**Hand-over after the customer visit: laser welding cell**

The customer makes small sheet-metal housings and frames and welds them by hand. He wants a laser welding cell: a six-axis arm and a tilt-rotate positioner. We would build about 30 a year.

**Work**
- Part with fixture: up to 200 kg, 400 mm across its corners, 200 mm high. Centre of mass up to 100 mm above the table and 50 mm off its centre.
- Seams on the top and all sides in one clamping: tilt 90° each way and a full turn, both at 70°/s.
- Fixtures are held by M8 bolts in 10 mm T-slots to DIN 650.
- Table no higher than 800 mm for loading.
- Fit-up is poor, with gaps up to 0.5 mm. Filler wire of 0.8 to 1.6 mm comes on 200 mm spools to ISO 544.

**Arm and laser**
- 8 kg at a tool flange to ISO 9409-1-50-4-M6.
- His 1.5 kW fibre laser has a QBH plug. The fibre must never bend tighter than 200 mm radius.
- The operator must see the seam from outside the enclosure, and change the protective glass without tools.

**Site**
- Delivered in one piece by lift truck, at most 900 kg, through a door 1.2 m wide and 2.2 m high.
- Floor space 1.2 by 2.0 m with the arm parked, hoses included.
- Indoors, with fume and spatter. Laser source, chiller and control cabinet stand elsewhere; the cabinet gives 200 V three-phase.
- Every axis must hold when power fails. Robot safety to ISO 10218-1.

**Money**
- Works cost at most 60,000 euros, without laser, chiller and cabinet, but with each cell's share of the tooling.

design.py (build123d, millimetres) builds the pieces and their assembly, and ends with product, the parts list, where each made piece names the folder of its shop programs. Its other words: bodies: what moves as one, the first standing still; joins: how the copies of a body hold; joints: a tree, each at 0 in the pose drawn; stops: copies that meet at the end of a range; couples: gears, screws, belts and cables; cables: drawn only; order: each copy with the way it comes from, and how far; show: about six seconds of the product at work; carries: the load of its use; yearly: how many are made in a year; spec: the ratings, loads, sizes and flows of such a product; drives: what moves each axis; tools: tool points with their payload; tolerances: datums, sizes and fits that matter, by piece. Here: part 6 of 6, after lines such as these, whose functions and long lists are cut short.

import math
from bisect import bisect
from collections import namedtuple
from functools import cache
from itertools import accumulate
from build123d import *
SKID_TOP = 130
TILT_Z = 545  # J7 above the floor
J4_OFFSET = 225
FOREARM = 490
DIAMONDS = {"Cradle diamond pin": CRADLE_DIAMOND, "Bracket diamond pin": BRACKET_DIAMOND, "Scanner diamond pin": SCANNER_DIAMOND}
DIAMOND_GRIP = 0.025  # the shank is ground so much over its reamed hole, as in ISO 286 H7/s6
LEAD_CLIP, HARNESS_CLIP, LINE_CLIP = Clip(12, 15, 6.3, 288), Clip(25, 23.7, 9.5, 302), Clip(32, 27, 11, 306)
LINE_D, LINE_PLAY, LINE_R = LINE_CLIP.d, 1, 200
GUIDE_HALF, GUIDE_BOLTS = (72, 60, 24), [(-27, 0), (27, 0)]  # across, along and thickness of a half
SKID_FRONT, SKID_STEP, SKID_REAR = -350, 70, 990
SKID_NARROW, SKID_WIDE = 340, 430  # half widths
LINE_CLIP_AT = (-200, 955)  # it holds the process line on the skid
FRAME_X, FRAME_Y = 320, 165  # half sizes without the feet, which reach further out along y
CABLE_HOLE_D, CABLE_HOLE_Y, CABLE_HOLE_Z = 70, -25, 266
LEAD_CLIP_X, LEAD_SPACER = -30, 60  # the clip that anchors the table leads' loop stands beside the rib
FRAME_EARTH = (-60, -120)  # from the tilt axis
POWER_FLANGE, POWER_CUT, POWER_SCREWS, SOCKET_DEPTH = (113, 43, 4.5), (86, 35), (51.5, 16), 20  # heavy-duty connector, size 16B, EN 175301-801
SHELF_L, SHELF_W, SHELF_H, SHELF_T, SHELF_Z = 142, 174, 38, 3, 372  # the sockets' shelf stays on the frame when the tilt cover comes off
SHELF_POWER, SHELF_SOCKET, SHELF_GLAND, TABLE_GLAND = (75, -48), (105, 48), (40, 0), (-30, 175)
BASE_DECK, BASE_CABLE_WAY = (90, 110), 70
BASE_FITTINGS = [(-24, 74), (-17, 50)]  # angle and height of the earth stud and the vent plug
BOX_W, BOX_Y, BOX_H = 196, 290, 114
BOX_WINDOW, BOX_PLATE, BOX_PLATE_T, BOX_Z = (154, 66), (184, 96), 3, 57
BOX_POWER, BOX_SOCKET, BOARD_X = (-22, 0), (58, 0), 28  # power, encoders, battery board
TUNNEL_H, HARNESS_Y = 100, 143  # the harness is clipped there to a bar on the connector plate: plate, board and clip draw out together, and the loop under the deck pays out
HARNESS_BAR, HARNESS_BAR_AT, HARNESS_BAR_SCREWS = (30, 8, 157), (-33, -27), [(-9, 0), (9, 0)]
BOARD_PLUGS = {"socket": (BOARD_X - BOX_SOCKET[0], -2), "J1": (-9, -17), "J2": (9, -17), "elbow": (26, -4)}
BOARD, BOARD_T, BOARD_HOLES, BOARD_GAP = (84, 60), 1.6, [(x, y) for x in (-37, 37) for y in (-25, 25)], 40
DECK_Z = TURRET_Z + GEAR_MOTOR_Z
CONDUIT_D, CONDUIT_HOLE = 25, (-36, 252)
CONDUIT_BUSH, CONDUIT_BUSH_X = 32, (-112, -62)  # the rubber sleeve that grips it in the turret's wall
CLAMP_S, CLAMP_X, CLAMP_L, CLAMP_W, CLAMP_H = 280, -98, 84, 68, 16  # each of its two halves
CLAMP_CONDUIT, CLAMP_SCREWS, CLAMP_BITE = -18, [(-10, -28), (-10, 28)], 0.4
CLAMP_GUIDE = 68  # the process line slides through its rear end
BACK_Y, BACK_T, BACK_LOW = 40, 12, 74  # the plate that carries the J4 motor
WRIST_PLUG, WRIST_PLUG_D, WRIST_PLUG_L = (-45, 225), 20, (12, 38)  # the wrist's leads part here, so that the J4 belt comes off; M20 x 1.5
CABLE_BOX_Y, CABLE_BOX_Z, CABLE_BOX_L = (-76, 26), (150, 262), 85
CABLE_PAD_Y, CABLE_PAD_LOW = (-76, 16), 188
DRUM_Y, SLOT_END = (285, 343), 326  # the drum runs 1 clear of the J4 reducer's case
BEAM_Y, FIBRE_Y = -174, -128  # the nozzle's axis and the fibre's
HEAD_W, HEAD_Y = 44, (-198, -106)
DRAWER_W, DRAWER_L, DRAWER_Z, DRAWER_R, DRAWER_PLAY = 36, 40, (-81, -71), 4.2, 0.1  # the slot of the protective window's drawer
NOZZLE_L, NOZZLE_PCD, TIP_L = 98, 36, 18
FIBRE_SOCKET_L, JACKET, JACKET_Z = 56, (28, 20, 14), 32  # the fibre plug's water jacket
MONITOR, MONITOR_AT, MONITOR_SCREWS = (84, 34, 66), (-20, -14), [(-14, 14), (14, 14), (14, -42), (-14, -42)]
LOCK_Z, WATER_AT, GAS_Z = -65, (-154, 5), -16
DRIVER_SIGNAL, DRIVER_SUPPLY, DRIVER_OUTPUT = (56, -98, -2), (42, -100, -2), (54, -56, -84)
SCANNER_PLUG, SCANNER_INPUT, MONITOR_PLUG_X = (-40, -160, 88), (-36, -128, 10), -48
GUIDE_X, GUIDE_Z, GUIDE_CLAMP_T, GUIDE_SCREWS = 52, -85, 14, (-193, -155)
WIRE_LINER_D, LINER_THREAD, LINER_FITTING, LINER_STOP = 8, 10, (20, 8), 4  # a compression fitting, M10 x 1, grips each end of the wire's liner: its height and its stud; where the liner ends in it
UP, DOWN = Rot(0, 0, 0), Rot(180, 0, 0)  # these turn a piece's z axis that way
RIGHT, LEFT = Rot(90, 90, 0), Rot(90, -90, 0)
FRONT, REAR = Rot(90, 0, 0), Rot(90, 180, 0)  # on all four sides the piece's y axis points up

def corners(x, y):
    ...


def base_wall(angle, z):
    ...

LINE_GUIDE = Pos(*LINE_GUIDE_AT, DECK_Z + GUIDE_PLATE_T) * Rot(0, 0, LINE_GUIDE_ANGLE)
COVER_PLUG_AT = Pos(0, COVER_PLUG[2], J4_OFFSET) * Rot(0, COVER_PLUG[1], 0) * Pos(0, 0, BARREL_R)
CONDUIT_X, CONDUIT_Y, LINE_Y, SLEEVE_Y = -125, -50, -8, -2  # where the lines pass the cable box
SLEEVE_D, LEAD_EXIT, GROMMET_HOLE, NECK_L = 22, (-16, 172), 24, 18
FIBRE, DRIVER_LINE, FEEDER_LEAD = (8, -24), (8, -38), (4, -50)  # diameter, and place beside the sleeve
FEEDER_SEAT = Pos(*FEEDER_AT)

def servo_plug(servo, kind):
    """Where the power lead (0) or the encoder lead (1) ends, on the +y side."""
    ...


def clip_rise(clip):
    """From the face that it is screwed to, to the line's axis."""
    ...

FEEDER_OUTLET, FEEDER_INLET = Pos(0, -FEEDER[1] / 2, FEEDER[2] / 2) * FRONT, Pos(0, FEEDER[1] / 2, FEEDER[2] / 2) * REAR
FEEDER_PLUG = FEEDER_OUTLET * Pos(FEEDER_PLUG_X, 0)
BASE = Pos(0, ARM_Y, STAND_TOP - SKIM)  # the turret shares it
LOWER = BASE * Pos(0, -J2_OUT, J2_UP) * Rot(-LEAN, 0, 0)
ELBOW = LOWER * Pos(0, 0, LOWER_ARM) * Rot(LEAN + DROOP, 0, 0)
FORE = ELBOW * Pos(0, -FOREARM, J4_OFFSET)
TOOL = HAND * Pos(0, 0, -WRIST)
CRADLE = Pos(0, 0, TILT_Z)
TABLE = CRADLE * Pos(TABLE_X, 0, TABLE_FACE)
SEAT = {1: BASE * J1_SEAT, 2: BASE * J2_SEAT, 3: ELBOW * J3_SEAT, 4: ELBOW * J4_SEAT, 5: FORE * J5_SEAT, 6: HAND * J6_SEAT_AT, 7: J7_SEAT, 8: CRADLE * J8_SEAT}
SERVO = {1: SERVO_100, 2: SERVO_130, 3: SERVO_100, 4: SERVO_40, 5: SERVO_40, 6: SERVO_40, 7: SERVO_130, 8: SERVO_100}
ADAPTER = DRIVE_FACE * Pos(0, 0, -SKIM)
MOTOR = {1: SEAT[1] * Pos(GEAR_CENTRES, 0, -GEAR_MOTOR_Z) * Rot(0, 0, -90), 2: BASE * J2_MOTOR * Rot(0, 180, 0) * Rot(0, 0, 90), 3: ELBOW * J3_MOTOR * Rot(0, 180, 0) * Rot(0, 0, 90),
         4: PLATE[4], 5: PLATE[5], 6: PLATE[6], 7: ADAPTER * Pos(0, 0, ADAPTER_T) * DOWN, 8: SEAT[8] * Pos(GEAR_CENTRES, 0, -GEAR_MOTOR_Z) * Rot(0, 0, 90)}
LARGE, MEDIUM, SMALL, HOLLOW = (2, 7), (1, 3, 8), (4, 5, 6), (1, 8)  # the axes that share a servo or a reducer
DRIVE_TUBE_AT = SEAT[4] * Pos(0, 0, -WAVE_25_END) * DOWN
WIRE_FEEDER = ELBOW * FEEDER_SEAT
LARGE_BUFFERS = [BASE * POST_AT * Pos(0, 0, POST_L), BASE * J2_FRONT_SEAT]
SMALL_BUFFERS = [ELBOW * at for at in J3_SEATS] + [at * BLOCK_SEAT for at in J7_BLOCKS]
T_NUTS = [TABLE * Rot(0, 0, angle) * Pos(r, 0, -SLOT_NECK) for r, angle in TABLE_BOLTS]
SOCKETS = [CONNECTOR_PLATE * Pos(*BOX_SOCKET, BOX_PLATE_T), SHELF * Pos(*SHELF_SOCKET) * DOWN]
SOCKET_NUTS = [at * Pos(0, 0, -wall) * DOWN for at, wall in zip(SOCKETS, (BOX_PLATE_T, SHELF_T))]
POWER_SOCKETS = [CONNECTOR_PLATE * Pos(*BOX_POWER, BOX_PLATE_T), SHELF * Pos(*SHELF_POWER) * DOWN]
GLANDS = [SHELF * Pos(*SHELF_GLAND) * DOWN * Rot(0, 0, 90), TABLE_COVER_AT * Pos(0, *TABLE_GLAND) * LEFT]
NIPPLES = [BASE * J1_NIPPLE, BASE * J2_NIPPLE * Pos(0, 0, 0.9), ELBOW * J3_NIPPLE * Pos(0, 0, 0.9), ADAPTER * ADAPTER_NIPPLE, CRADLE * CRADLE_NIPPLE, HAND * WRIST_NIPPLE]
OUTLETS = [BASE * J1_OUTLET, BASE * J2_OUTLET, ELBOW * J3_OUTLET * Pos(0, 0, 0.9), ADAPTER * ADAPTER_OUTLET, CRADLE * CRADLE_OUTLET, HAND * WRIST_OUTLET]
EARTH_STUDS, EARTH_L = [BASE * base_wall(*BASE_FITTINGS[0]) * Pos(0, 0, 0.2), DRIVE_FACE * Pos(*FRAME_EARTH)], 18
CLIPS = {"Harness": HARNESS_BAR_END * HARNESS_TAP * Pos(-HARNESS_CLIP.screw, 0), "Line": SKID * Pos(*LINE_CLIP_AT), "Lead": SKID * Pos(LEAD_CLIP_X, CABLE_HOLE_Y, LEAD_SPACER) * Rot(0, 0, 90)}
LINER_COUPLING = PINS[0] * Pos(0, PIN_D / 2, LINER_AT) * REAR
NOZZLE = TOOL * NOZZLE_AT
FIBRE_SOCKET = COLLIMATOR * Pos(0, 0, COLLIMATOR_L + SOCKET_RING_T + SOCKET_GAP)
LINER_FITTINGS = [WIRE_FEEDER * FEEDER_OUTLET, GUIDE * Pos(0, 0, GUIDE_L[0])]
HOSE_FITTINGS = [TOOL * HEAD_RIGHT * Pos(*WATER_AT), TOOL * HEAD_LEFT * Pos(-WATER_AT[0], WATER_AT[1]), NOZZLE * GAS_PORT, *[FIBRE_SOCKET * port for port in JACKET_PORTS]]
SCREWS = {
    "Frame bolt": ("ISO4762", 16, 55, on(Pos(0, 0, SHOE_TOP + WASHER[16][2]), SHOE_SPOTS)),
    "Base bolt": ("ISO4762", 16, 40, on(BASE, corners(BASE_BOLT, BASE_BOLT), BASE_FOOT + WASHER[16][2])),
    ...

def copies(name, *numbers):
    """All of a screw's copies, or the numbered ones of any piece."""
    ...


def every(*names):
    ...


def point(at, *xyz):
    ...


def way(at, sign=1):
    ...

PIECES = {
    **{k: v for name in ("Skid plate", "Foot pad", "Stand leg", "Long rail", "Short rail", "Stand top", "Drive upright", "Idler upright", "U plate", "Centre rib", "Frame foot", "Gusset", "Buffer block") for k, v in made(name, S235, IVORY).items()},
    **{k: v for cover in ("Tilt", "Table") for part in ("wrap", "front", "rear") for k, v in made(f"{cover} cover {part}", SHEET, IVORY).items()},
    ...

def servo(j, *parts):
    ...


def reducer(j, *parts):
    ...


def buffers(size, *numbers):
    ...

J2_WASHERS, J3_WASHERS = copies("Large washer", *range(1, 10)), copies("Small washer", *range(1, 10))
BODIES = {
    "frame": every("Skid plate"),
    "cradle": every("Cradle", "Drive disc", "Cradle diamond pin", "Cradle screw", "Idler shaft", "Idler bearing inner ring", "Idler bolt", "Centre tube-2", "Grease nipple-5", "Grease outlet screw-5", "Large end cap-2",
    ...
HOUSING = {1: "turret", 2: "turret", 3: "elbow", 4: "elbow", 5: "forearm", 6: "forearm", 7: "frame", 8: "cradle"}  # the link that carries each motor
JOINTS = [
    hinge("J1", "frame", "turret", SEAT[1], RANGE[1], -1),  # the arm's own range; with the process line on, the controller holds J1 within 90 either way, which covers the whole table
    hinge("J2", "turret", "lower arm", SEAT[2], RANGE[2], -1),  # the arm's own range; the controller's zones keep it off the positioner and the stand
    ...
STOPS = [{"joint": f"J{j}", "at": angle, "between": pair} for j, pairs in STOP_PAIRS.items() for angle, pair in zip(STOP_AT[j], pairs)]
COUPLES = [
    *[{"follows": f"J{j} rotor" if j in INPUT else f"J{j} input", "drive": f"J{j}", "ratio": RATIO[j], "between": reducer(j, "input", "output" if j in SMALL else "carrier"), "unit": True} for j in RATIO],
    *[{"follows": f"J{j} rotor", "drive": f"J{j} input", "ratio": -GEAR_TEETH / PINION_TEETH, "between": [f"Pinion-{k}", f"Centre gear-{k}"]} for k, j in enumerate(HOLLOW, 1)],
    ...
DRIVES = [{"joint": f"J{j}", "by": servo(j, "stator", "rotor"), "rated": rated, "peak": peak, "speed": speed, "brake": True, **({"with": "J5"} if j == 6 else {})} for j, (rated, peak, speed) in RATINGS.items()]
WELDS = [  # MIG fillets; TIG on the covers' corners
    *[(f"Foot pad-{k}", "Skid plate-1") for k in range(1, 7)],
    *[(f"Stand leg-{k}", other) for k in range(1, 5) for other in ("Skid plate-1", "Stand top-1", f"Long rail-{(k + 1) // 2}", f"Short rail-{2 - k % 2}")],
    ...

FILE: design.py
PRESSED = [
    ("Centre tube-1", "Turret-1"), ("Centre tube-2", "Cradle-1"), ("Core cap-1", "Lower arm-1"), ("Core cap-2", "Lower arm-1"), ("Dowel-1", "Head body-1"),
    ("Harness grommet-1", "Centre tube-1"), ("Conduit grommet-1", "Turret-1"), ("Liner grommet-1", "Cable liner-1"),
    ("Tube seal-1", "Hollow reducer carrier-1"), ("Tube seal-2", "Hollow reducer carrier-2"),
    ("Large end cap-1", "J2 reducer carrier-1"), ("Large end cap-2", "J7 reducer carrier-1"), ("Small end cap-1", "J3 reducer carrier-1"),
    *[(f"Locating pin-{k}", other) for k, other in enumerate(2 * ["Stand top-1"] + 2 * ["Skid plate-1"], 1)],
    ("Cradle diamond pin-1", "Drive disc-1"), ("Bracket diamond pin-1", "Tool flange-1"), ("Bracket diamond pin-2", "Head body-1"), ("Scanner diamond pin-1", "Mirror block-1"),
    ("Stop pin-1", "Turret-1"), ("Cover plug-1", "Belt cover-1"), ("Window seal-1", "Window drawer-1"), ("Focus pin-1", "Lens cell-1"), ("Focus pin-2", "Lens cell-1"), ("Scanner dowel-1", "Mirror block-1"),
    ("Idler bearing inner ring-1", "Idler shaft-1"), ("Tube bearing inner ring-1", "Drive tube-1"), ("Wrist bearing outer ring-1", "Wrist housing-1"),
    *[(f"Shaft bearing {ring} ring-{k}", other) for k in (1, 2) for ring, other in (("inner", "Cross shaft-1"), ("outer", "Bearing cartridge-1"))],
]
JOINS = [[*pair, "weld"] for pair in WELDS] + [[*pair, "press"] for pair in PRESSED] + [
    ["Cable liner-1", "Forearm-1", "glue"], ["Dichroic mirror-1", "Mirror block-1", "glue"], ["Wire tube-1", "Wire guide-1", "solder"], ["Grommet-1", "Cable box-1", "snap"],
    *[[*buffers(size, k), "glue"] for size, n in (("Large", 2), ("Small", 4)) for k in range(1, n + 1)],
    ["Window trim-1", "Centre rib-1", "snap"], ["Hole trim-1", "Drive upright-1", "snap"], ["Roll pulley-1", "Drive tube-1", "clamp"]]


def first(*names):
    return {"put": every(*names)}


def put(names, at, travel, sign=1):
    """They come in against the z axis of at."""
    return {"put": every(names) if isinstance(names, str) else names, "from": way(at, sign), "travel": travel}


def fasten(*names, clear=2, which=()):
    return [put(copies(name, *which), SCREWS[name][3][which[0] - 1 if which else 0], SCREWS[name][2] + clear) for name in names]


def fasten_hubs(*names):
    return [step for name in names for k in (1, 2) for step in fasten(name, which=(k,))]


def built(name, steps, at, travel, sign=1):
    """A group that is built aside and then put in."""
    return [{"group": name, "steps": steps}, put(["@" + name], at, travel, sign)]


def rings(name, k=1):
    return [f"{name} bearing inner ring-{k}", f"{name} bearing outer ring-{k}"]


# The servos' flanges and the tilt adapter are bedded in liquid gasket, which isn't drawn
def hollow_axis(j):
    k = HOLLOW.index(j) + 1
    return [put(f"Centre tube-{k}", SEAT[j], 70),
            *built(f"J{j} reducer", [first(*reducer(j)), put(f"Centre gear-{k}", SEAT[j], 10, -1), *fasten(f"J{j} gear screw")], SEAT[j], 100), *fasten(f"J{j} case screw"), put(f"Tube seal-{k}", SEAT[j], 12),
            *built(f"J{j} motor", [first(*servo(j)), put(f"Pinion-{k}", MOTOR[j], 35), *fasten(f"J{j} pinion set screw")], MOTOR[j], 45, -1), *fasten(f"J{j} motor screw")]


def solid_axis(j):
    """The input gear comes in with its reducer here; a fitter bolts it to the motor first, and a motor comes out with its gear on"""
    return [put(reducer(j), SEAT[j], 80), *fasten(f"J{j} case screw", clear=30), put(servo(j), MOTOR[j], 65, -1), *fasten(f"J{j} motor screw", f"J{j} draw bolt"),
            put(f"Large end cap-{LARGE.index(j) + 1}" if j in LARGE else "Small end cap", SEAT[j], 10)]


def belt_drive(j):
    steps = [first(f"Motor plate-{j - 3}"), put(servo(j), MOTOR[j], 30, -1), *fasten(f"J{j} motor screw"), put(f"Pulley-{j - 3}", MOTOR[j], 25), *fasten_hubs(f"J{j} motor set screw")]
    return [*built(f"J{j} motor", steps, MOTOR[j], 125), *fasten(f"J{j} plate screw"), {"put": every(f"J{j} belt"), "in_place": "wound"}]  # with the motor slid inward, the belt is hooked on its pulley and slid on to the driven one


def sockets(k):
    return [put(f"Socket-{k}", SOCKETS[k - 1], 25), put(f"Socket nut-{k}", SOCKET_NUTS[k - 1], 22), put(f"Power socket-{k}", POWER_SOCKETS[k - 1], 25), *fasten("Power socket screw", which=range(4 * k - 3, 4 * k + 1))]


def gland(k):
    return [put(f"Cable gland-{k}", GLANDS[k - 1], 12), put(f"Gland nut-{k}", GLANDS[k - 1], 10, -1)]


def box_cover(name):
    return [first(f"{name} cover wrap"), put(f"{name} cover front", FRONT, 30), put(f"{name} cover rear", REAR, 30)]


def buffer_step(size, k):
    return put(buffers(size, k), (LARGE_BUFFERS if size == "Large" else SMALL_BUFFERS)[k - 1], 20)


def grease_ports(k):
    return [put(f"Grease nipple-{k}", NIPPLES[k - 1], 10), put(f"Grease outlet screw-{k}", OUTLETS[k - 1], 10)]


def clip(name):
    return [put([f"{name} clip band-1", f"{name} clip liner-1"], CLIPS[name], 45), *fasten(f"{name} clip screw")]


ORDER = [
    {"group": "skid", "steps": [
        first("Skid plate"), put(copies("Foot pad", *range(1, 7)), DOWN, 20), put(copies("Stand leg", 1, 2, 3, 4), UP, 20), put(copies("Long rail", 1, 2), UP, 70), put(copies("Short rail", 1, 2, 3, 4), UP, 70),
        put("Stand top", UP, 20), put(copies("Levelling foot", *range(1, 7)), DOWN, 85), put(copies("Foot nut", *range(1, 7)), UP, 45), put(copies("Eye bolt", 1, 2), UP, 30),
        put(copies("Locating pin", 1, 2, 3, 4), UP, 20), *clip("Line")]},
    {"put": ["@skid"]},
    *built("positioner frame", [first("U plate-1"), put(every("Drive upright", "Idler upright", "Centre rib"), REAR, 20), put("U plate-2", REAR, 20), put(copies("Frame foot", 1, 2, 3, 4), DOWN, 40),
                                put(copies("Gusset", 1, 2, 3, 4), REAR, 130), put(copies("Gusset", 5, 6, 7, 8), FRONT, 130), put(copies("Buffer block", 1, 2), LEFT, 20)], UP, 50),
    put(copies("Washer", 1, 2, 3, 4), UP, 10), *fasten("Frame bolt"), put("Window trim", RIGHT, 20), put("Hole trim", LEFT, 35), put("Clip spacer", UP, 10), *clip("Lead"), buffer_step("Small", 3), buffer_step("Small", 4),
    put("Motor adapter", ADAPTER, 20), *fasten("Adapter screw"), put("Earth stud-2", ADAPTER, 25), *grease_ports(4), *solid_axis(7),
    *built("drive disc", [first("Drive disc"), put("Cradle diamond pin", LEFT, 20), put("Tilt dog", RIGHT, 10), *fasten("Tilt dog screw")], LEFT, 25), *fasten("J7 output screw", clear=20),
    *built("socket shelf", [first("Socket shelf"), *sockets(2), *gland(1)], RIGHT, 30), *fasten("Shelf screw"),
    put("Idler housing", RIGHT, 30), put(copies("Large washer", *range(10, 16)), LEFT, 5), *fasten("Idler housing screw"),  # left loose until the cradle has centred the housing
    {"group": "cradle", "steps": [first("Cradle"), *hollow_axis(8), *grease_ports(5), *built("table cover", box_cover("Table") + gland(2), DOWN, 170), *fasten("Table cover screw")]},
    {"put": ["@cradle"], "path": [[-6, 0, 0], [0, 0, 420]]}, *fasten("Cradle screw", which=(1, 2, 3)), *fasten("Cradle screw", which=(4, 5, 6)),
    *built("idler", [first("Idler shaft"), put(rings("Idler"), RIGHT, 80)], LEFT, 115), *fasten("Idler bolt"), put("Idler cap", LEFT, 10), *fasten("Idler cap screw"),
    put("Table cap", UP, 10), put("Table", UP, 40), *fasten("J8 output screw"), *[put(f"T nut-{k}", at * RIGHT, 105) for k, at in enumerate(T_NUTS, 1)], *fasten("Table bolt"),
    *built("tilt cover", box_cover("Tilt"), RIGHT, 210), *fasten("Tilt cover screw"),
    *built("arm foot", [
        first("Turret"), *hollow_axis(1), *grease_ports(1), *grease_ports(2), put("Stop pin", DOWN, 45),
        *built("base", [first("Base"), put("Stop bar", UP, 35), *fasten("Stop bar screw")], DOWN, 50), *fasten("J1 output screw"),
        put("Earth stud-1", EARTH_STUDS[0], 25), put("Vent plug", base_wall(*BASE_FITTINGS[1]), 15), put("Harness grommet", UP, 18), put("Conduit grommet", LEFT, 65),
        *built("connector plate", [first("Connector plate"), put("Harness bar", FRONT, 10), *fasten("Harness bar screw"), *clip("Harness"), *sockets(1),
                                   put(copies("Board spacer", 1, 2, 3, 4), FRONT, 10), *fasten("Spacer screw"), put("Battery board", FRONT, 10), *fasten("Board screw")], REAR, HARNESS_BAR[2] + 10),
        *fasten("Connector plate screw")], UP, 50),
    *[step for k in range(1, 5) for step in (put(f"Washer-{k + 4}", UP, 10), *fasten("Base bolt", which=(k,)))],
    *built("spool holder", [first("Spool arm"), put("Spool plate", RIGHT, 80), put(every("Spool spindle", "Spool hub"), RIGHT, 80), put(every("Liner pin", "Guard pin"), RIGHT, 80),
                            *fasten("Spindle screw", "Guard pin screw"), put("Spool knob", RIGHT, 40), put("Liner coupling", UP, 15)], UP, 30), *fasten("Spool arm screw"),
    put("Guide plate", UP, 10), *fasten("Guide plate screw"), put("Stop post", UP, 32), buffer_step("Large", 1), buffer_step("Large", 2), put("Line guide-1", UP, 10), put("Line guide-2", UP, 10),
    put(copies("Guide sleeve", 1, 2), UP, 50), *fasten("Line guide screw"),
    *solid_axis(2),
    *built("lower arm", [first("Lower arm"), put(copies("Core cap", 1, 2), RIGHT, 12), put("Conduit clamp-1", LEFT, 10), put("Conduit clamp-2", LEFT, 10), *fasten("Conduit clamp screw")], LEFT, 30),
    put(J2_WASHERS, LEFT, 40), *fasten("J2 output screw"),
    *built("elbow", [
        first("Elbow"), buffer_step("Small", 1), buffer_step("Small", 2), *solid_axis(3), *grease_ports(3),
        *built("J4 reducer", [first(*reducer(4)), put("Drive tube", DRIVE_TUBE_AT, 10), *fasten("Drive tube screw")], SEAT[4], 220), *fasten("J4 case screw"),
        put(rings("Tube"), DRIVE_TUBE_AT, 40), put("Roll pulley", DRIVE_TUBE_AT, 25), *fasten("Roll pulley screw"), *belt_drive(4), put("Wrist connector", DRIVE_TUBE_AT, 15)], RIGHT, 30),
    put(J3_WASHERS, LEFT, 40), *fasten("J3 output screw"),
    *built("forearm", [first("Forearm"), put("Cable liner", DRIVE_TUBE_AT, 25)], SEAT[4], 230), *fasten("J4 output screw"),
    put("Liner grommet", DRIVE_TUBE_AT, 15, -1), *built("wrist housing", [first("Wrist housing"), *grease_ports(6)], DOWN, 100),
    *built("J5 reducer", [first(*reducer(5)), put("Driven pulley-1", RIGHT, 25), *fasten_hubs("J5 pulley set screw")], RIGHT, 60), *fasten("J5 case screw", clear=50), *fasten("J5 output screw", clear=100), put(rings("Wrist"), LEFT, 45),
    *built("J6 reducer", [first(*reducer(6)), put("Mitre gear-1", UP, 22), *fasten_hubs("J6 mitre set screw")], DOWN, 65), *fasten("J6 case screw", clear=16),
    *built("cross shaft", [first("Bearing cartridge"), put(rings("Shaft", 1), RIGHT, 10), put("Cross shaft", LEFT, 45), put(rings("Shaft", 2), LEFT, 30), put("Mitre shim", RIGHT, 20), put("Mitre gear-2", RIGHT, 20),
                           put("Driven pulley-2", LEFT, 25), *fasten_hubs("Cross mitre set screw", "J6 pulley set screw")], LEFT, 70), *fasten("Cartridge screw"),
    *belt_drive(5), *belt_drive(6), put("Motor shroud-1", FORE, 80), put("Motor shroud-2", FORE, 80, -1), *fasten("Shroud screw"),
    put("Side cover-1", RIGHT, 15), put("Side cover-2", LEFT, 15), *fasten("Right cover screw", "Left cover screw"), put("Tie stud", FORE, 10),
    put("Belt cover", DRIVE_TUBE_AT, 40), *fasten("Belt cover screw"), put("Cover plug", ELBOW * COVER_PLUG_AT, 10),
    *built("wire feeder", [first("Feeder plate"), put("Wire feeder", WIRE_FEEDER, 10), *fasten("Feeder screw"), put("Liner fitting-1", LINER_FITTINGS[0], 10)], LEFT, 40),
    *built("cable box", [first("Cable box"), put("Grommet", RIGHT, 10)], LEFT, 50), *fasten("Cable box screw"), put("Cable box lid", LEFT, 20), *fasten("Cable lid screw"),
    *built("tool flange", [first("Tool flange"), put("Bracket diamond pin-1", DOWN, 10)], DOWN, 10), *fasten("J6 output screw", clear=10), put("Head bracket", DOWN, 15), *fasten("Bracket screw"),
    *built("laser head", [
        first("Head body"), put(["Dowel-1", "Bracket diamond pin-2"], UP, 12), put("Protective window-1", UP, 105), put("Lens spacer-1", UP, 105), put("Focusing lens", UP, 95), put("Lens sleeve", UP, 95), put("Optics O-ring-2", UP, 5),
        put("Nozzle tube", DOWN, 10), *fasten("Nozzle screw"), put("Nozzle tip", DOWN, 10),
        *built("mirror block", [first("Mirror block"), put("Dichroic mirror", LEFT, 40), put(every("Scanner dowel", "Scanner diamond pin"), LEFT, 10)], UP, 10), *fasten("Mirror block screw"),
        *built("collimator", [first("Collimator tube"), put("Focus ring-1", UP, 25),
                              *built("lens cell", [first("Lens cell"), put("Collimating lens", DOWN, 12), put("Optics O-ring-1", DOWN, 8), put("Retaining ring", DOWN, 6)], DOWN, 32),
                              put("Focus pin-1", FRONT, 12), put("Focus pin-2", REAR, 12), put("Focus ring-2", UP, 16)], UP, 10),
        *built("fibre socket", [first("Fibre socket"), put("Focus lock ring", DOWN, 14)], UP, 10), *[put(f"Hose fitting-{k}", at, 8) for k, at in enumerate(HOSE_FITTINGS, 1)],
        put("Scanner", LEFT, 35), *fasten("Scanner screw"), put("Camera lens", UP, 10), put("Camera", UP, 10), put(every("Monitor", "Monitor screen"), FRONT, 10), *fasten("Monitor screw"),
        *built("wire guide", [first("Wire guide"), put("Guide clamp", DOWN, 50), put("Wire tube", DOWN, 60), *fasten("Guide set screw"), put("Liner fitting-2", UP, 10)], RIGHT, 30), *fasten("Guide clamp screw"),
        put("Head side plate", RIGHT, 10), *fasten("Side plate screw")], DOWN, 180),
    *fasten("Head mounting screw"), put("Scanner driver", RIGHT, 50), *fasten("Driver screw"), put("Power plug", REAR, 20),
    *built("window drawer", [first("Window drawer"), put("Protective window-2", UP, 20), put("Window seal", UP, 20)], FRONT, DRAWER_L + 5), put("Lock knob", FRONT, 15),
]

FRAMES = {"frame": Location(), "base": BASE, "turret": BASE, "lower arm": LOWER, "elbow": ELBOW, "forearm": FORE, "head": TOOL, "cradle": CRADLE}


def via(body, *spots):
    """Corners of a cable's way, in that link's coordinates."""
    return [("frame" if body == "base" else body, (FRAMES[body] * Pos(*spot)).position) for spot in spots]


def cable(d, finish, *ways):
    """Runs straight between its corners and rounds each as widely as its neighbours allow."""
    bodies, spots = zip(*sum(ways, []))
    runs = [b - a for a, b in zip(spots, spots[1:])]
    turn = [0, *(math.tan(math.radians(a.get_angle(b)) / 2) + 0.05 for a, b in zip(runs, runs[1:])), 0]
    stations = [(bodies[0], spots[0], runs[0])]
    for k in range(1, len(runs)):
        reach = min(runs[i].length * turn[k] / (turn[i] + turn[i + 1]) for i in (k - 1, k))
        a, b = runs[k - 1].normalized(), runs[k].normalized()
        crown = [(bodies[k], spots[k] + (b - a).normalized() * reach * math.tan(math.radians(a.get_angle(b)) / 4), a + b)] if d > 8 and a.get_angle(b) > 60 else []
        stations += [(bodies[k], spots[k] - a * reach, a), *crown, (bodies[k], spots[k] + b * reach, b)]
    stations.append((bodies[-1], spots[-1], runs[-1]))
    kept = [a for a, b in zip(stations, stations[1:]) if (a[1] - b[1]).length > 1] + stations[-1:]
    return {"d": d, "finish": finish, "through": [[body, [round(v, 1) for v in spot], [round(v, 4) for v in run.normalized()]] for body, spot, run in kept]}


def plug(j, kind, *before):
    """The last corners of a motor's power lead (0) or encoder lead (1); it ends on the plug."""
    return via(HOUSING[j], *before) + [(HOUSING[j], (MOTOR[j] * Pos(*servo_plug(SERVO[j], kind))).position)]


def abreast(way, offset):
    """The corners of one lead of a bundle that follows way; offset is its place beside the first run."""
    way, offset = [Vector(spot) for spot in way], Vector(offset)
    runs, spots = [(b - a).normalized() for a, b in zip(way, way[1:])], [way[0] + offset]
    for corner, a, b in zip(way[1:], runs, runs[1:] + runs[-1:]):
        mitred = offset - a * (offset.dot(a + b) / a.dot(a + b))
        spots.append(corner + mitred)
        offset = mitred - b * mitred.dot(b)
    return [tuple(spot) for spot in spots]


# The harness lies in a loop under the base's deck, so that J1 twists 850 of it, at 200 degrees a metre; the wrist's leads have 600 for J4, at 350.
HARNESS_X, _, HARNESS_Z = point(BASE.inverse() * CLIPS["Harness"], 0, 0, clip_rise(HARNESS_CLIP))
HARNESS_LOOP = [(0, 0, BASE_DECK[1] + 10), *[(x, y, 22) for x, y in ((0, 0), (70, 75), (125, -15), (60, -108), (-55, -108), (-122, -15))], (-88, 80, 40), *[(HARNESS_X, y, HARNESS_Z) for y in (84, HARNESS_Y - 12, HARNESS_Y + 32)]]
WRIST_LOOP = [(0, 360 - FOREARM, J4_OFFSET), *[(x, 116, z) for x, z in ((0, J4_OFFSET), (40, J4_OFFSET), (40, 108), (-40, 108), WRIST_PLUG)], (WRIST_PLUG[0], BACK_Y + WRIST_PLUG_L[1], WRIST_PLUG[1])]


def up_j1(x, y, start, top):
    """From a socket or the board through the base's clip, round the loop and up the centre tube to its grommet; x and y are its place in the bundle."""
    return via("base", start, (start[0], start[1] - 25, start[2]), *abreast(HARNESS_LOOP, (x, y, 0))[::-1]) + via("turret", (x, y, DECK_Z - 4), (x, y, top))


def power_pin(dx, dz):
    return (dx - BOX_POWER[0] + 20, SOCKET_BACK, BOX_Z + dz)


def board_plug(name):
    x, y = BOARD_PLUGS[name]
    return (x - BOARD_X, BOX_Y - BOARD_GAP - 10, BOX_Z + y)


def to_conduit(dy, dz):
    y, z = CONDUIT_HOLE
    return via("turret", (-46, y + dy, z + dz), (CONDUIT_BUSH_X[1], y + dy, z + dz))


def from_conduit(dx, dy, top):
    return via("elbow", *[(CONDUIT_X + dx, CONDUIT_Y + dy, z) for z in (CABLE_BOX_Z[0], top)])


def to_lead_exit(dx, dy, dz):
    y, z = LEAD_EXIT[0] + dy, LEAD_EXIT[1] + dz
    return from_conduit(dx, dy, z) + via("elbow", (-90, y, z))


def to_wrist_connector(s, t):
    """One of four leads, from the cable box through the barrel."""
    x, y, z = WRIST_PLUG[0] + 3 * s, sum(CABLE_PAD_Y) / 2 - 3 * s - 3, J4_OFFSET + 3 * t
    return from_conduit(3 * t - 2, 3 * s, z) + via("elbow", (-96, y, z), (x - 18, y, z), (x, y, z), (x, BACK_Y - WRIST_PLUG_L[0], z))


def to_wrist(s, t):
    """And on from the connector, round in the belt cover and along the liner."""
    return via("elbow", *abreast(WRIST_LOOP, (-3 * s, 0, 3 * t))[:0:-1]) + via("forearm", (-3 * s, 360, 3 * t), (-3 * s, SLOT_END - 1, 3 * t), (-3 * s, 298, 3 * t))


def up_the_arm(y, s, bow, neck):
    """Through the lower arm's clamp, straight between the first and last of s, to a neck of the cable box."""
    return via("lower arm", *[(CLAMP_X - CLAMP_H, y, CLAMP_S + along) for along in s], bow) + via("elbow", *[(CONDUIT_X, *spot) for spot in neck])


def through_box(dx, dy, y, top):
    """A line that leaves the process line's end in the cable box, by a neck of its own."""
    return via("elbow", *[(CONDUIT_X + dx, LINE_Y + dy, LINE_END + z) for z in (0, 25)], (CONDUIT_X, y, CABLE_BOX_Z[1] - 17), (CONDUIT_X, y, top))


def in_line_guide(along):
    return point(LINE_GUIDE, 0, along, GUIDE_HALF[2])


LINE_END, SLEEVE_START = CABLE_BOX_Z[0] + 10, CABLE_BOX_Z[1] - 12
SLEEVE_END = (-44, -380, 494)  # on the elbow


def to_sleeve(dx, dz):
    x, y, z = SLEEVE_END
    return via("elbow", (x + dx + 12, y - 38, z + dz + 22), (x + dx, y, z + dz))


def on_feeder(port, out):
    return point(FEEDER_SEAT * port, 0, 0, out)


def on_shelf(spot, dx, dy, *heights):
    """Straight over or under a socket of the positioner."""
    return via("frame", *[(FRAME_X + spot[0] + dx, spot[1] + dy, SHELF_Z + z) for z in heights])


def to_table(side, kind, socket):
    """A lead of the table's motor; the loop between its clip and the cradle takes up the tilt."""
    hole, high, clipped = CABLE_HOLE_Y + 3.3 * side, 68 + 12 * kind, CLIPS["Lead"].position.Z + clip_rise(LEAD_CLIP)
    z = -85 if kind == 0 else -114
    loop = [(LEAD_CLIP_X + x, hole, clipped) for x in (60, 0, -45)] + [(-250, -140 + 10 * side, 195 + 8 * side), (-285 - 8 * side, -55, 295)]
    return (on_shelf(socket, -4, -4 * side, SOCKET_DEPTH, high) + on_shelf(SHELF_GLAND, 0, 4 * side, high, 262 - SHELF_Z) + via("frame", (270, hole, 262), (160, hole - 15, 180), *loop)
            + via("cradle", *[(x, 30 + 4 * side, -162) for x in (-210, -84, -50 - 5 * side)]) + plug(8, kind, (-50 - 5 * side, 0, z - 4 * kind)))


# Supply, from the cabinet, which is left out with its fuses, residual current breaker and contactors; arm and positioner each have a rectangular power socket and a round one for the encoders:
#   200 V three-phase servo amplifiers: J2, J7 12 A rated and 36 A peak; J1, J3, J8 6 A and 18 A; J4 to J6 1.2 A and 4 A. Each motor's power lead has U, V, W, earth and the brake pair.
#   The arm's power socket has J1 to J3 on its nine 40 A contacts, and J4 to J6 and six brake pairs on 21 of 10 A; the positioner's, coded otherwise, J7 and J8 on six and their brakes on four.
#   24 V 6 A: the eight spring-applied brakes, each on its amplifier's brake output; wire feeder 1.3 A.
#   5 V 1.2 A: the eight absolute encoders, RS-485 to their amplifiers. The arm's six pass through the battery board, whose 3.6 V cell keeps their turn counts; the positioner's two have theirs in the cabinet.
#   +-15 V 1.5 A: the scanner's driver. 12 V 0.5 A: camera and monitor. With laser fibre, cooling water and shielding gas they run unbroken in the process line, outside the arm.
#   Cooling water, 2 l/min: through the head's body, then through the jacket of the fibre's plug.
#   The stop buttons on cabinet and pendant, and the doors of the laser enclosure, open both contactors and the amplifiers' torque-off inputs, drop the brakes and shut the laser.
# A bundle is drawn as one cable from where its leads meet, and hoses as solid cords
RUBBER, EARTH = "black rubber", "#9db52b plastic"
SOCKET_BACK = BOX_Y + BOX_PLATE_T - SOCKET_DEPTH
LINE_Z = SKID_TOP + clip_rise(LINE_CLIP)
FIBRE_TOP = point(TOOL.inverse() * FIBRE_SOCKET)[2]
JACKET_X, JACKET_LEVEL = JACKET[0] / 2 + 16, FIBRE_TOP + JACKET_Z  # the mouths of its fittings
SPOOL_LINER = [(228, 182, 595), (102, 636, 785), (-21, 736, 1085)]  # its bow leaves 1700 between coupling and feeder, which J2 and J3 part by 1230 at most
CABLES = [
    cable(7, RUBBER, up_j1(5.5, 6.5, power_pin(3, 8), 262), via("turret", (72, 20, 280), (72, 186, 325)), plug(1, 0, (0, 186, 315))),  # J1 power
    cable(5, RUBBER, up_j1(-1, 8, board_plug("J1"), 262), via("turret", (60, 22, 300), (60, 168, 344)), plug(1, 1, (0, 168, 344))),  # J1 encoder
    cable(9, RUBBER, up_j1(6, -1.5, power_pin(7, -1), 290), via("turret", (143, -8, 305)), plug(2, 0, (143, -2, 410))),  # J2 power
    cable(5, RUBBER, up_j1(4.5, -8.5, board_plug("J2"), 305), via("turret", (173, -22, 314)), plug(2, 1, (173, -22, 410))),  # J2 encoder
    cable(10, RUBBER, up_j1(-3.5, -6, power_pin(-5, -3), CONDUIT_HOLE[1] + 3), to_conduit(-3, 3)),  # power of J3 to J6
    cable(8, RUBBER, up_j1(-7, 3, board_plug("elbow"), CONDUIT_HOLE[1] - 4), to_conduit(4, -4)),  # encoders of J3 to J6
    cable(8, "grey rubber", via("base", *[(-BOX_SOCKET[0], y, BOX_Z + BOARD_PLUGS["socket"][1]) for y in (SOCKET_BACK, BOX_Y - BOARD_GAP)])),  # encoder socket to the board
    cable(4, EARTH, via("base", power_pin(4, -10), (62, 130, 62), (110, 55, 64), (0, 35, 70), (25, -25, BASE_FITTINGS[0][1]), point(BASE.inverse() * EARTH_STUDS[0], 0, 0, -EARTH_L))),  # earth of the base; its slack lets the connector plate come out
    cable(4, EARTH, on_shelf(SHELF_POWER, -20, -12, SOCKET_DEPTH, TILT_Z + FRAME_EARTH[1] - SHELF_Z), via("frame", point(EARTH_STUDS[1], 0, 0, 16))),  # earth of the positioner
    cable(CONDUIT_D, RUBBER, via("turret", *[(x, *CONDUIT_HOLE) for x in (CONDUIT_BUSH_X[1], CONDUIT_BUSH_X[0], -202)], (-146, -212, 346)), via("lower arm", (CONDUIT_X, CLAMP_CONDUIT, 100)),
          up_the_arm(CLAMP_CONDUIT, (-90, 0, 42, 90), (-225, 115, 475), [(CONDUIT_Y, CABLE_BOX_Z[0] - z) for z in (120, 0)])),  # conduit; its bow leaves 420 between clamp and box, of which J3 takes up 370
    cable(LINE_D, RUBBER, via("frame", *[(x, y, LINE_Z) for x, y in ((-SKID_WIDE, 700), (LINE_CLIP_AT[0], 700), LINE_CLIP_AT, (LINE_CLIP_AT[0], 1090), (-330, 1420))]),
          via("turret", in_line_guide(600), in_line_guide(0), in_line_guide(-130), (-125, -95, 455)),
          up_the_arm(CLAMP_GUIDE, (-45, 0, 85), (-140, 30, 535), [(LINE_Y, z) for z in (95, LINE_END)])),  # process line, from the laser and the chiller; its loop hangs free behind the stand, and feeds J1, J2 and J3 through the guides
    *[cable(d, RUBBER, to_lead_exit(-4, dy, 2), via("elbow", (-46, LEAD_EXIT[0] + dy, LEAD_EXIT[1] + 2), (-46, LEAD_EXIT[0] + dy, 88), (90, LEAD_EXIT[0] + dy + 6, 88), (x, 100, 62)), plug(3, kind, (x, 100, 0)))
      for kind, d, dy, x in ((0, 6, 5, 136), (1, 5, -2, 170))],  # J3 power and encoder
    *[cable(4, RUBBER, to_lead_exit(4, dy, dz), via("elbow", (-50, LEAD_EXIT[0] + dy, LEAD_EXIT[1] + dz)), plug(4, kind, (-44, y, 109))) for kind, dy, dz, y in ((0, 1, -4, -24), (1, -3.5, -2.5, -42))],  # J4 power and encoder
    *[cable(4, RUBBER, to_wrist_connector(s, t)) for s, t in corners(1, 1)],  # J5 and J6, as far as the connector
    cable(4, RUBBER, to_wrist(-1, 1), via("forearm", (-5, 268, 25), (-5, 244.5, 25))),  # J5 power
    cable(4, RUBBER, to_wrist(1, 1), via("forearm", (-25, 268, 21), (-25, 243.4, 21))),  # J5 encoder
    cable(4, RUBBER, to_wrist(1, -1), via("forearm", (6, 268, -26), (13, 200, -25), (13, 169.5, -25))),  # J6 power
    cable(4, RUBBER, to_wrist(-1, -1), via("forearm", (20, 268, -27), (30, 205, -26), (33, 168.4, -21))),  # J6 encoder
    cable(18, RUBBER, through_box(0, 4.5, SLEEVE_Y, SLEEVE_START)),  # the head's hoses and leads, across the box
    cable(SLEEVE_D, RUBBER, via("elbow", *[(CONDUIT_X, SLEEVE_Y, z) for z in (SLEEVE_START, 290)], (-150, -10, 370), (-110, -215, 370), SLEEVE_END)),  # and in their sleeve
    cable(FIBRE[0], RUBBER, through_box(6, -7.5, FIBRE[1], 360), via("elbow", (-120, -120, 460), (-48, -296, 625)), via("head", (4, -104, 420), (0, FIBRE_Y, 250), (0, FIBRE_Y, FIBRE_TOP + FIBRE_SOCKET_L))),  # laser fibre
    cable(6, RUBBER, via("head", (-9, BEAM_Y, 150), (-9, BEAM_Y, 260), (-8, -100, 365)), to_sleeve(-4, 6)),  # camera signal
    cable(6, RUBBER, via("head", (9, BEAM_Y, 150), (9, BEAM_Y, 250), (0, -85, 325)), to_sleeve(3, 6)),  # camera supply
    cable(6, RUBBER, via("head", SCANNER_PLUG, (-40, -160, 215), (-20, -105, 235), (-20, -60, 325)), to_sleeve(-6, -1)),  # the scanner's position signal
    cable(3, "grey rubber", via("head", (MONITOR_PLUG_X, HEAD_Y[0] + 8, MONITOR_AT[1]), (MONITOR_PLUG_X, -100, MONITOR_AT[1]), (MONITOR_PLUG_X, -96, 20), (-44, -98, 120), (-30, -160, 200), (-24, -135, 335)), to_sleeve(0, 0)),  # monitor
    cable(6, "#b5452a rubber", via("head", (38, *WATER_AT), (80, *WATER_AT), (30, -142, 130), (12, -80, 290)), to_sleeve(6, -3)),  # cooling water in
    cable(6, RUBBER, via("head", (-38, *WATER_AT), (-62, *WATER_AT), (-62, -94, WATER_AT[1]), (-58, -94, 100), (-56, FIBRE_Y, JACKET_LEVEL), (-JACKET_X, FIBRE_Y, JACKET_LEVEL))),  # on to the fibre's plug
    cable(6, RUBBER, via("head", (JACKET_X, FIBRE_Y, JACKET_LEVEL), (60, FIBRE_Y, JACKET_LEVEL), (20, -94, 226), (-9, -69, 297)), to_sleeve(-2, -6)),  # cooling water out
    cable(6, "#c9982a rubber", via("head", (0, -145, -108), (0, -122, -108), (30, -122, -68), (30, -184, -55), (34, -164, 40), (22, -142, 170), (6, -84, 285)), to_sleeve(3, -8)),  # shielding gas
    cable(5, "grey rubber", via("head", DRIVER_SUPPLY, (42, -100, 90), (20, -118, 200), (10, -70, 300)), to_sleeve(8, 2)),  # supply of the scanner's driver
    cable(DRIVER_LINE[0], RUBBER, through_box(-6, -7.5, DRIVER_LINE[1], 282), via("elbow", (CONDUIT_X, DRIVER_LINE[1], 328), (-116, -150, 328), (0, -285, 302)), via("head", (18, 165, 300), (40, 0, 215), (*DRIVER_SIGNAL[:2], 110), DRIVER_SIGNAL)),  # its control line
    cable(5, RUBBER, via("head", DRIVER_OUTPUT, (54, -56, -140), (52, -112, -100), (-36, -112, -64), (*SCANNER_INPUT[:2], -20), SCANNER_INPUT)),  # driver to scanner
    cable(FEEDER_LEAD[0], "grey rubber", through_box(0, -11, FEEDER_LEAD[1], 298), via("elbow", (CONDUIT_X, -130, 298), on_feeder(FEEDER_PLUG, 40), on_feeder(FEEDER_PLUG, 10))),  # wire feeder
    cable(4, "#9a9a9a plastic", via("turret", point(BASE.inverse() * LINER_COUPLING, 0, 0, 68), *SPOOL_LINER), via("elbow", on_feeder(FEEDER_INLET, 360), on_feeder(FEEDER_INLET, 10))),  # wire liner from the spool
    cable(WIRE_LINER_D, RUBBER, via("elbow", on_feeder(FEEDER_OUTLET, LINER_STOP), on_feeder(FEEDER_OUTLET, 30), on_feeder(FEEDER_OUTLET, 110), (-12, -292, 550)),
          via("head", (42, -110, 400), (GUIDE_X, BEAM_Y, 272), point(TOOL.inverse() * LINER_FITTINGS[1], 0, 0, LINER_STOP))),  # and from the feeder to the guide, gripped at both ends
    cable(1.2, "stainless steel", via("turret", *[point(BASE.inverse() * LINER_COUPLING, 0, 0, z) for z in (0, -80)])),  # the wire's end, with no spool on
    cable(2.5, "grey rubber", via("elbow", (22, -445, 545)), via("head", (-15, -74, 372))),  # tie that hangs the camera's lead from the liner's arch
    cable(1.5, "grey rubber", via("head", (24, -121, 185), (53, -81, 103))),  # tie from the water hose to the control line
    cable(9, RUBBER, on_shelf(SHELF_POWER, 25, 0, SOCKET_DEPTH, 48), plug(7, 0, (442, 0, 428))),  # J7 power
    cable(5, RUBBER, on_shelf(SHELF_SOCKET, 4, 3, SOCKET_DEPTH, 48), plug(7, 1, (472, 0, 440))),  # J7 encoder
    cable(7, RUBBER, to_table(-1, 0, SHELF_POWER)),  # J8 power
    cable(6, RUBBER, to_table(1, 1, SHELF_SOCKET)),  # J8 encoder
    *[cable(18, RUBBER, on_shelf(socket, 0, 0, -12, -87), via("frame", (x, 240, 310), (x, 240, 140), (x + 8, SKID_STEP, 140))) for socket, x in ((SHELF_POWER, 350), (SHELF_SOCKET, 371))],  # the positioner's feed lines, as far as the skid's edge
]

product = {
    "name": "Laser welding cell with tilt-rotate positioner",
    "yearly": 30,
    "pieces": PIECES,
    "bodies": BODIES,
    "joins": JOINS,
    "joints": JOINTS,
    "stops": STOPS,
    "couples": COUPLES,
    "drives": DRIVES,
    "tools": [{"on": "Tool flange-1", "at": point(TOOL), "payload_kg": 8}, {"on": "Table-1", "at": point(TABLE), "payload_kg": 200}],
    "carries": [{"on": ["Table-1"], "newtons": 2000}],
    "cables": CABLES,
    "order": ORDER,
    "tolerances": {name: {"features": [{"at": [(pin.d + DIAMOND_GRIP) / 2, 0, -pin.shank / 2], "size": "js6"}]} for name, pin in DIAMONDS.items()},
    "show": [
        {"move": {"J2": 24, "J3": 20, "J5": -44, "J8": -180}, "seconds": 1.4},
        {"move": {"J1": 14, "J4": 22, "J6": -20, "J7": -25}, "seconds": 1.2},
        {"move": {"J1": -10, "J4": -18, "J6": 20, "J7": 20, "J8": 190}, "seconds": 2.4, "steady": True},
        {"move": {"J1": 0, "J2": 0, "J3": 0, "J4": 0, "J5": 0, "J6": 0, "J7": 0, "J8": 0}, "seconds": 1.4}],
    "spec": {"grams": 785000,
             "volts": 200, "mates": [["Tool flange-1", "PCD 50"]],
             "flows": [{"of": "water", "bar": 4, "in": point(HOSE_FITTINGS[0], 0, 0, 14), "out": point(HOSE_FITTINGS[1], 0, 0, 14), "bore": 2},
                       {"of": "water", "bar": 4, "in": point(HOSE_FITTINGS[3], 0, 0, 14), "out": point(HOSE_FITTINGS[4], 0, 0, 14), "bore": 2},
                       {"of": "argon", "bar": 0.2, "in": point(HOSE_FITTINGS[2], 0, 0, 14), "out": point(NOZZLE, 0, 0, NOZZLE_L + TIP_L - 2), "bore": 2}]},
}
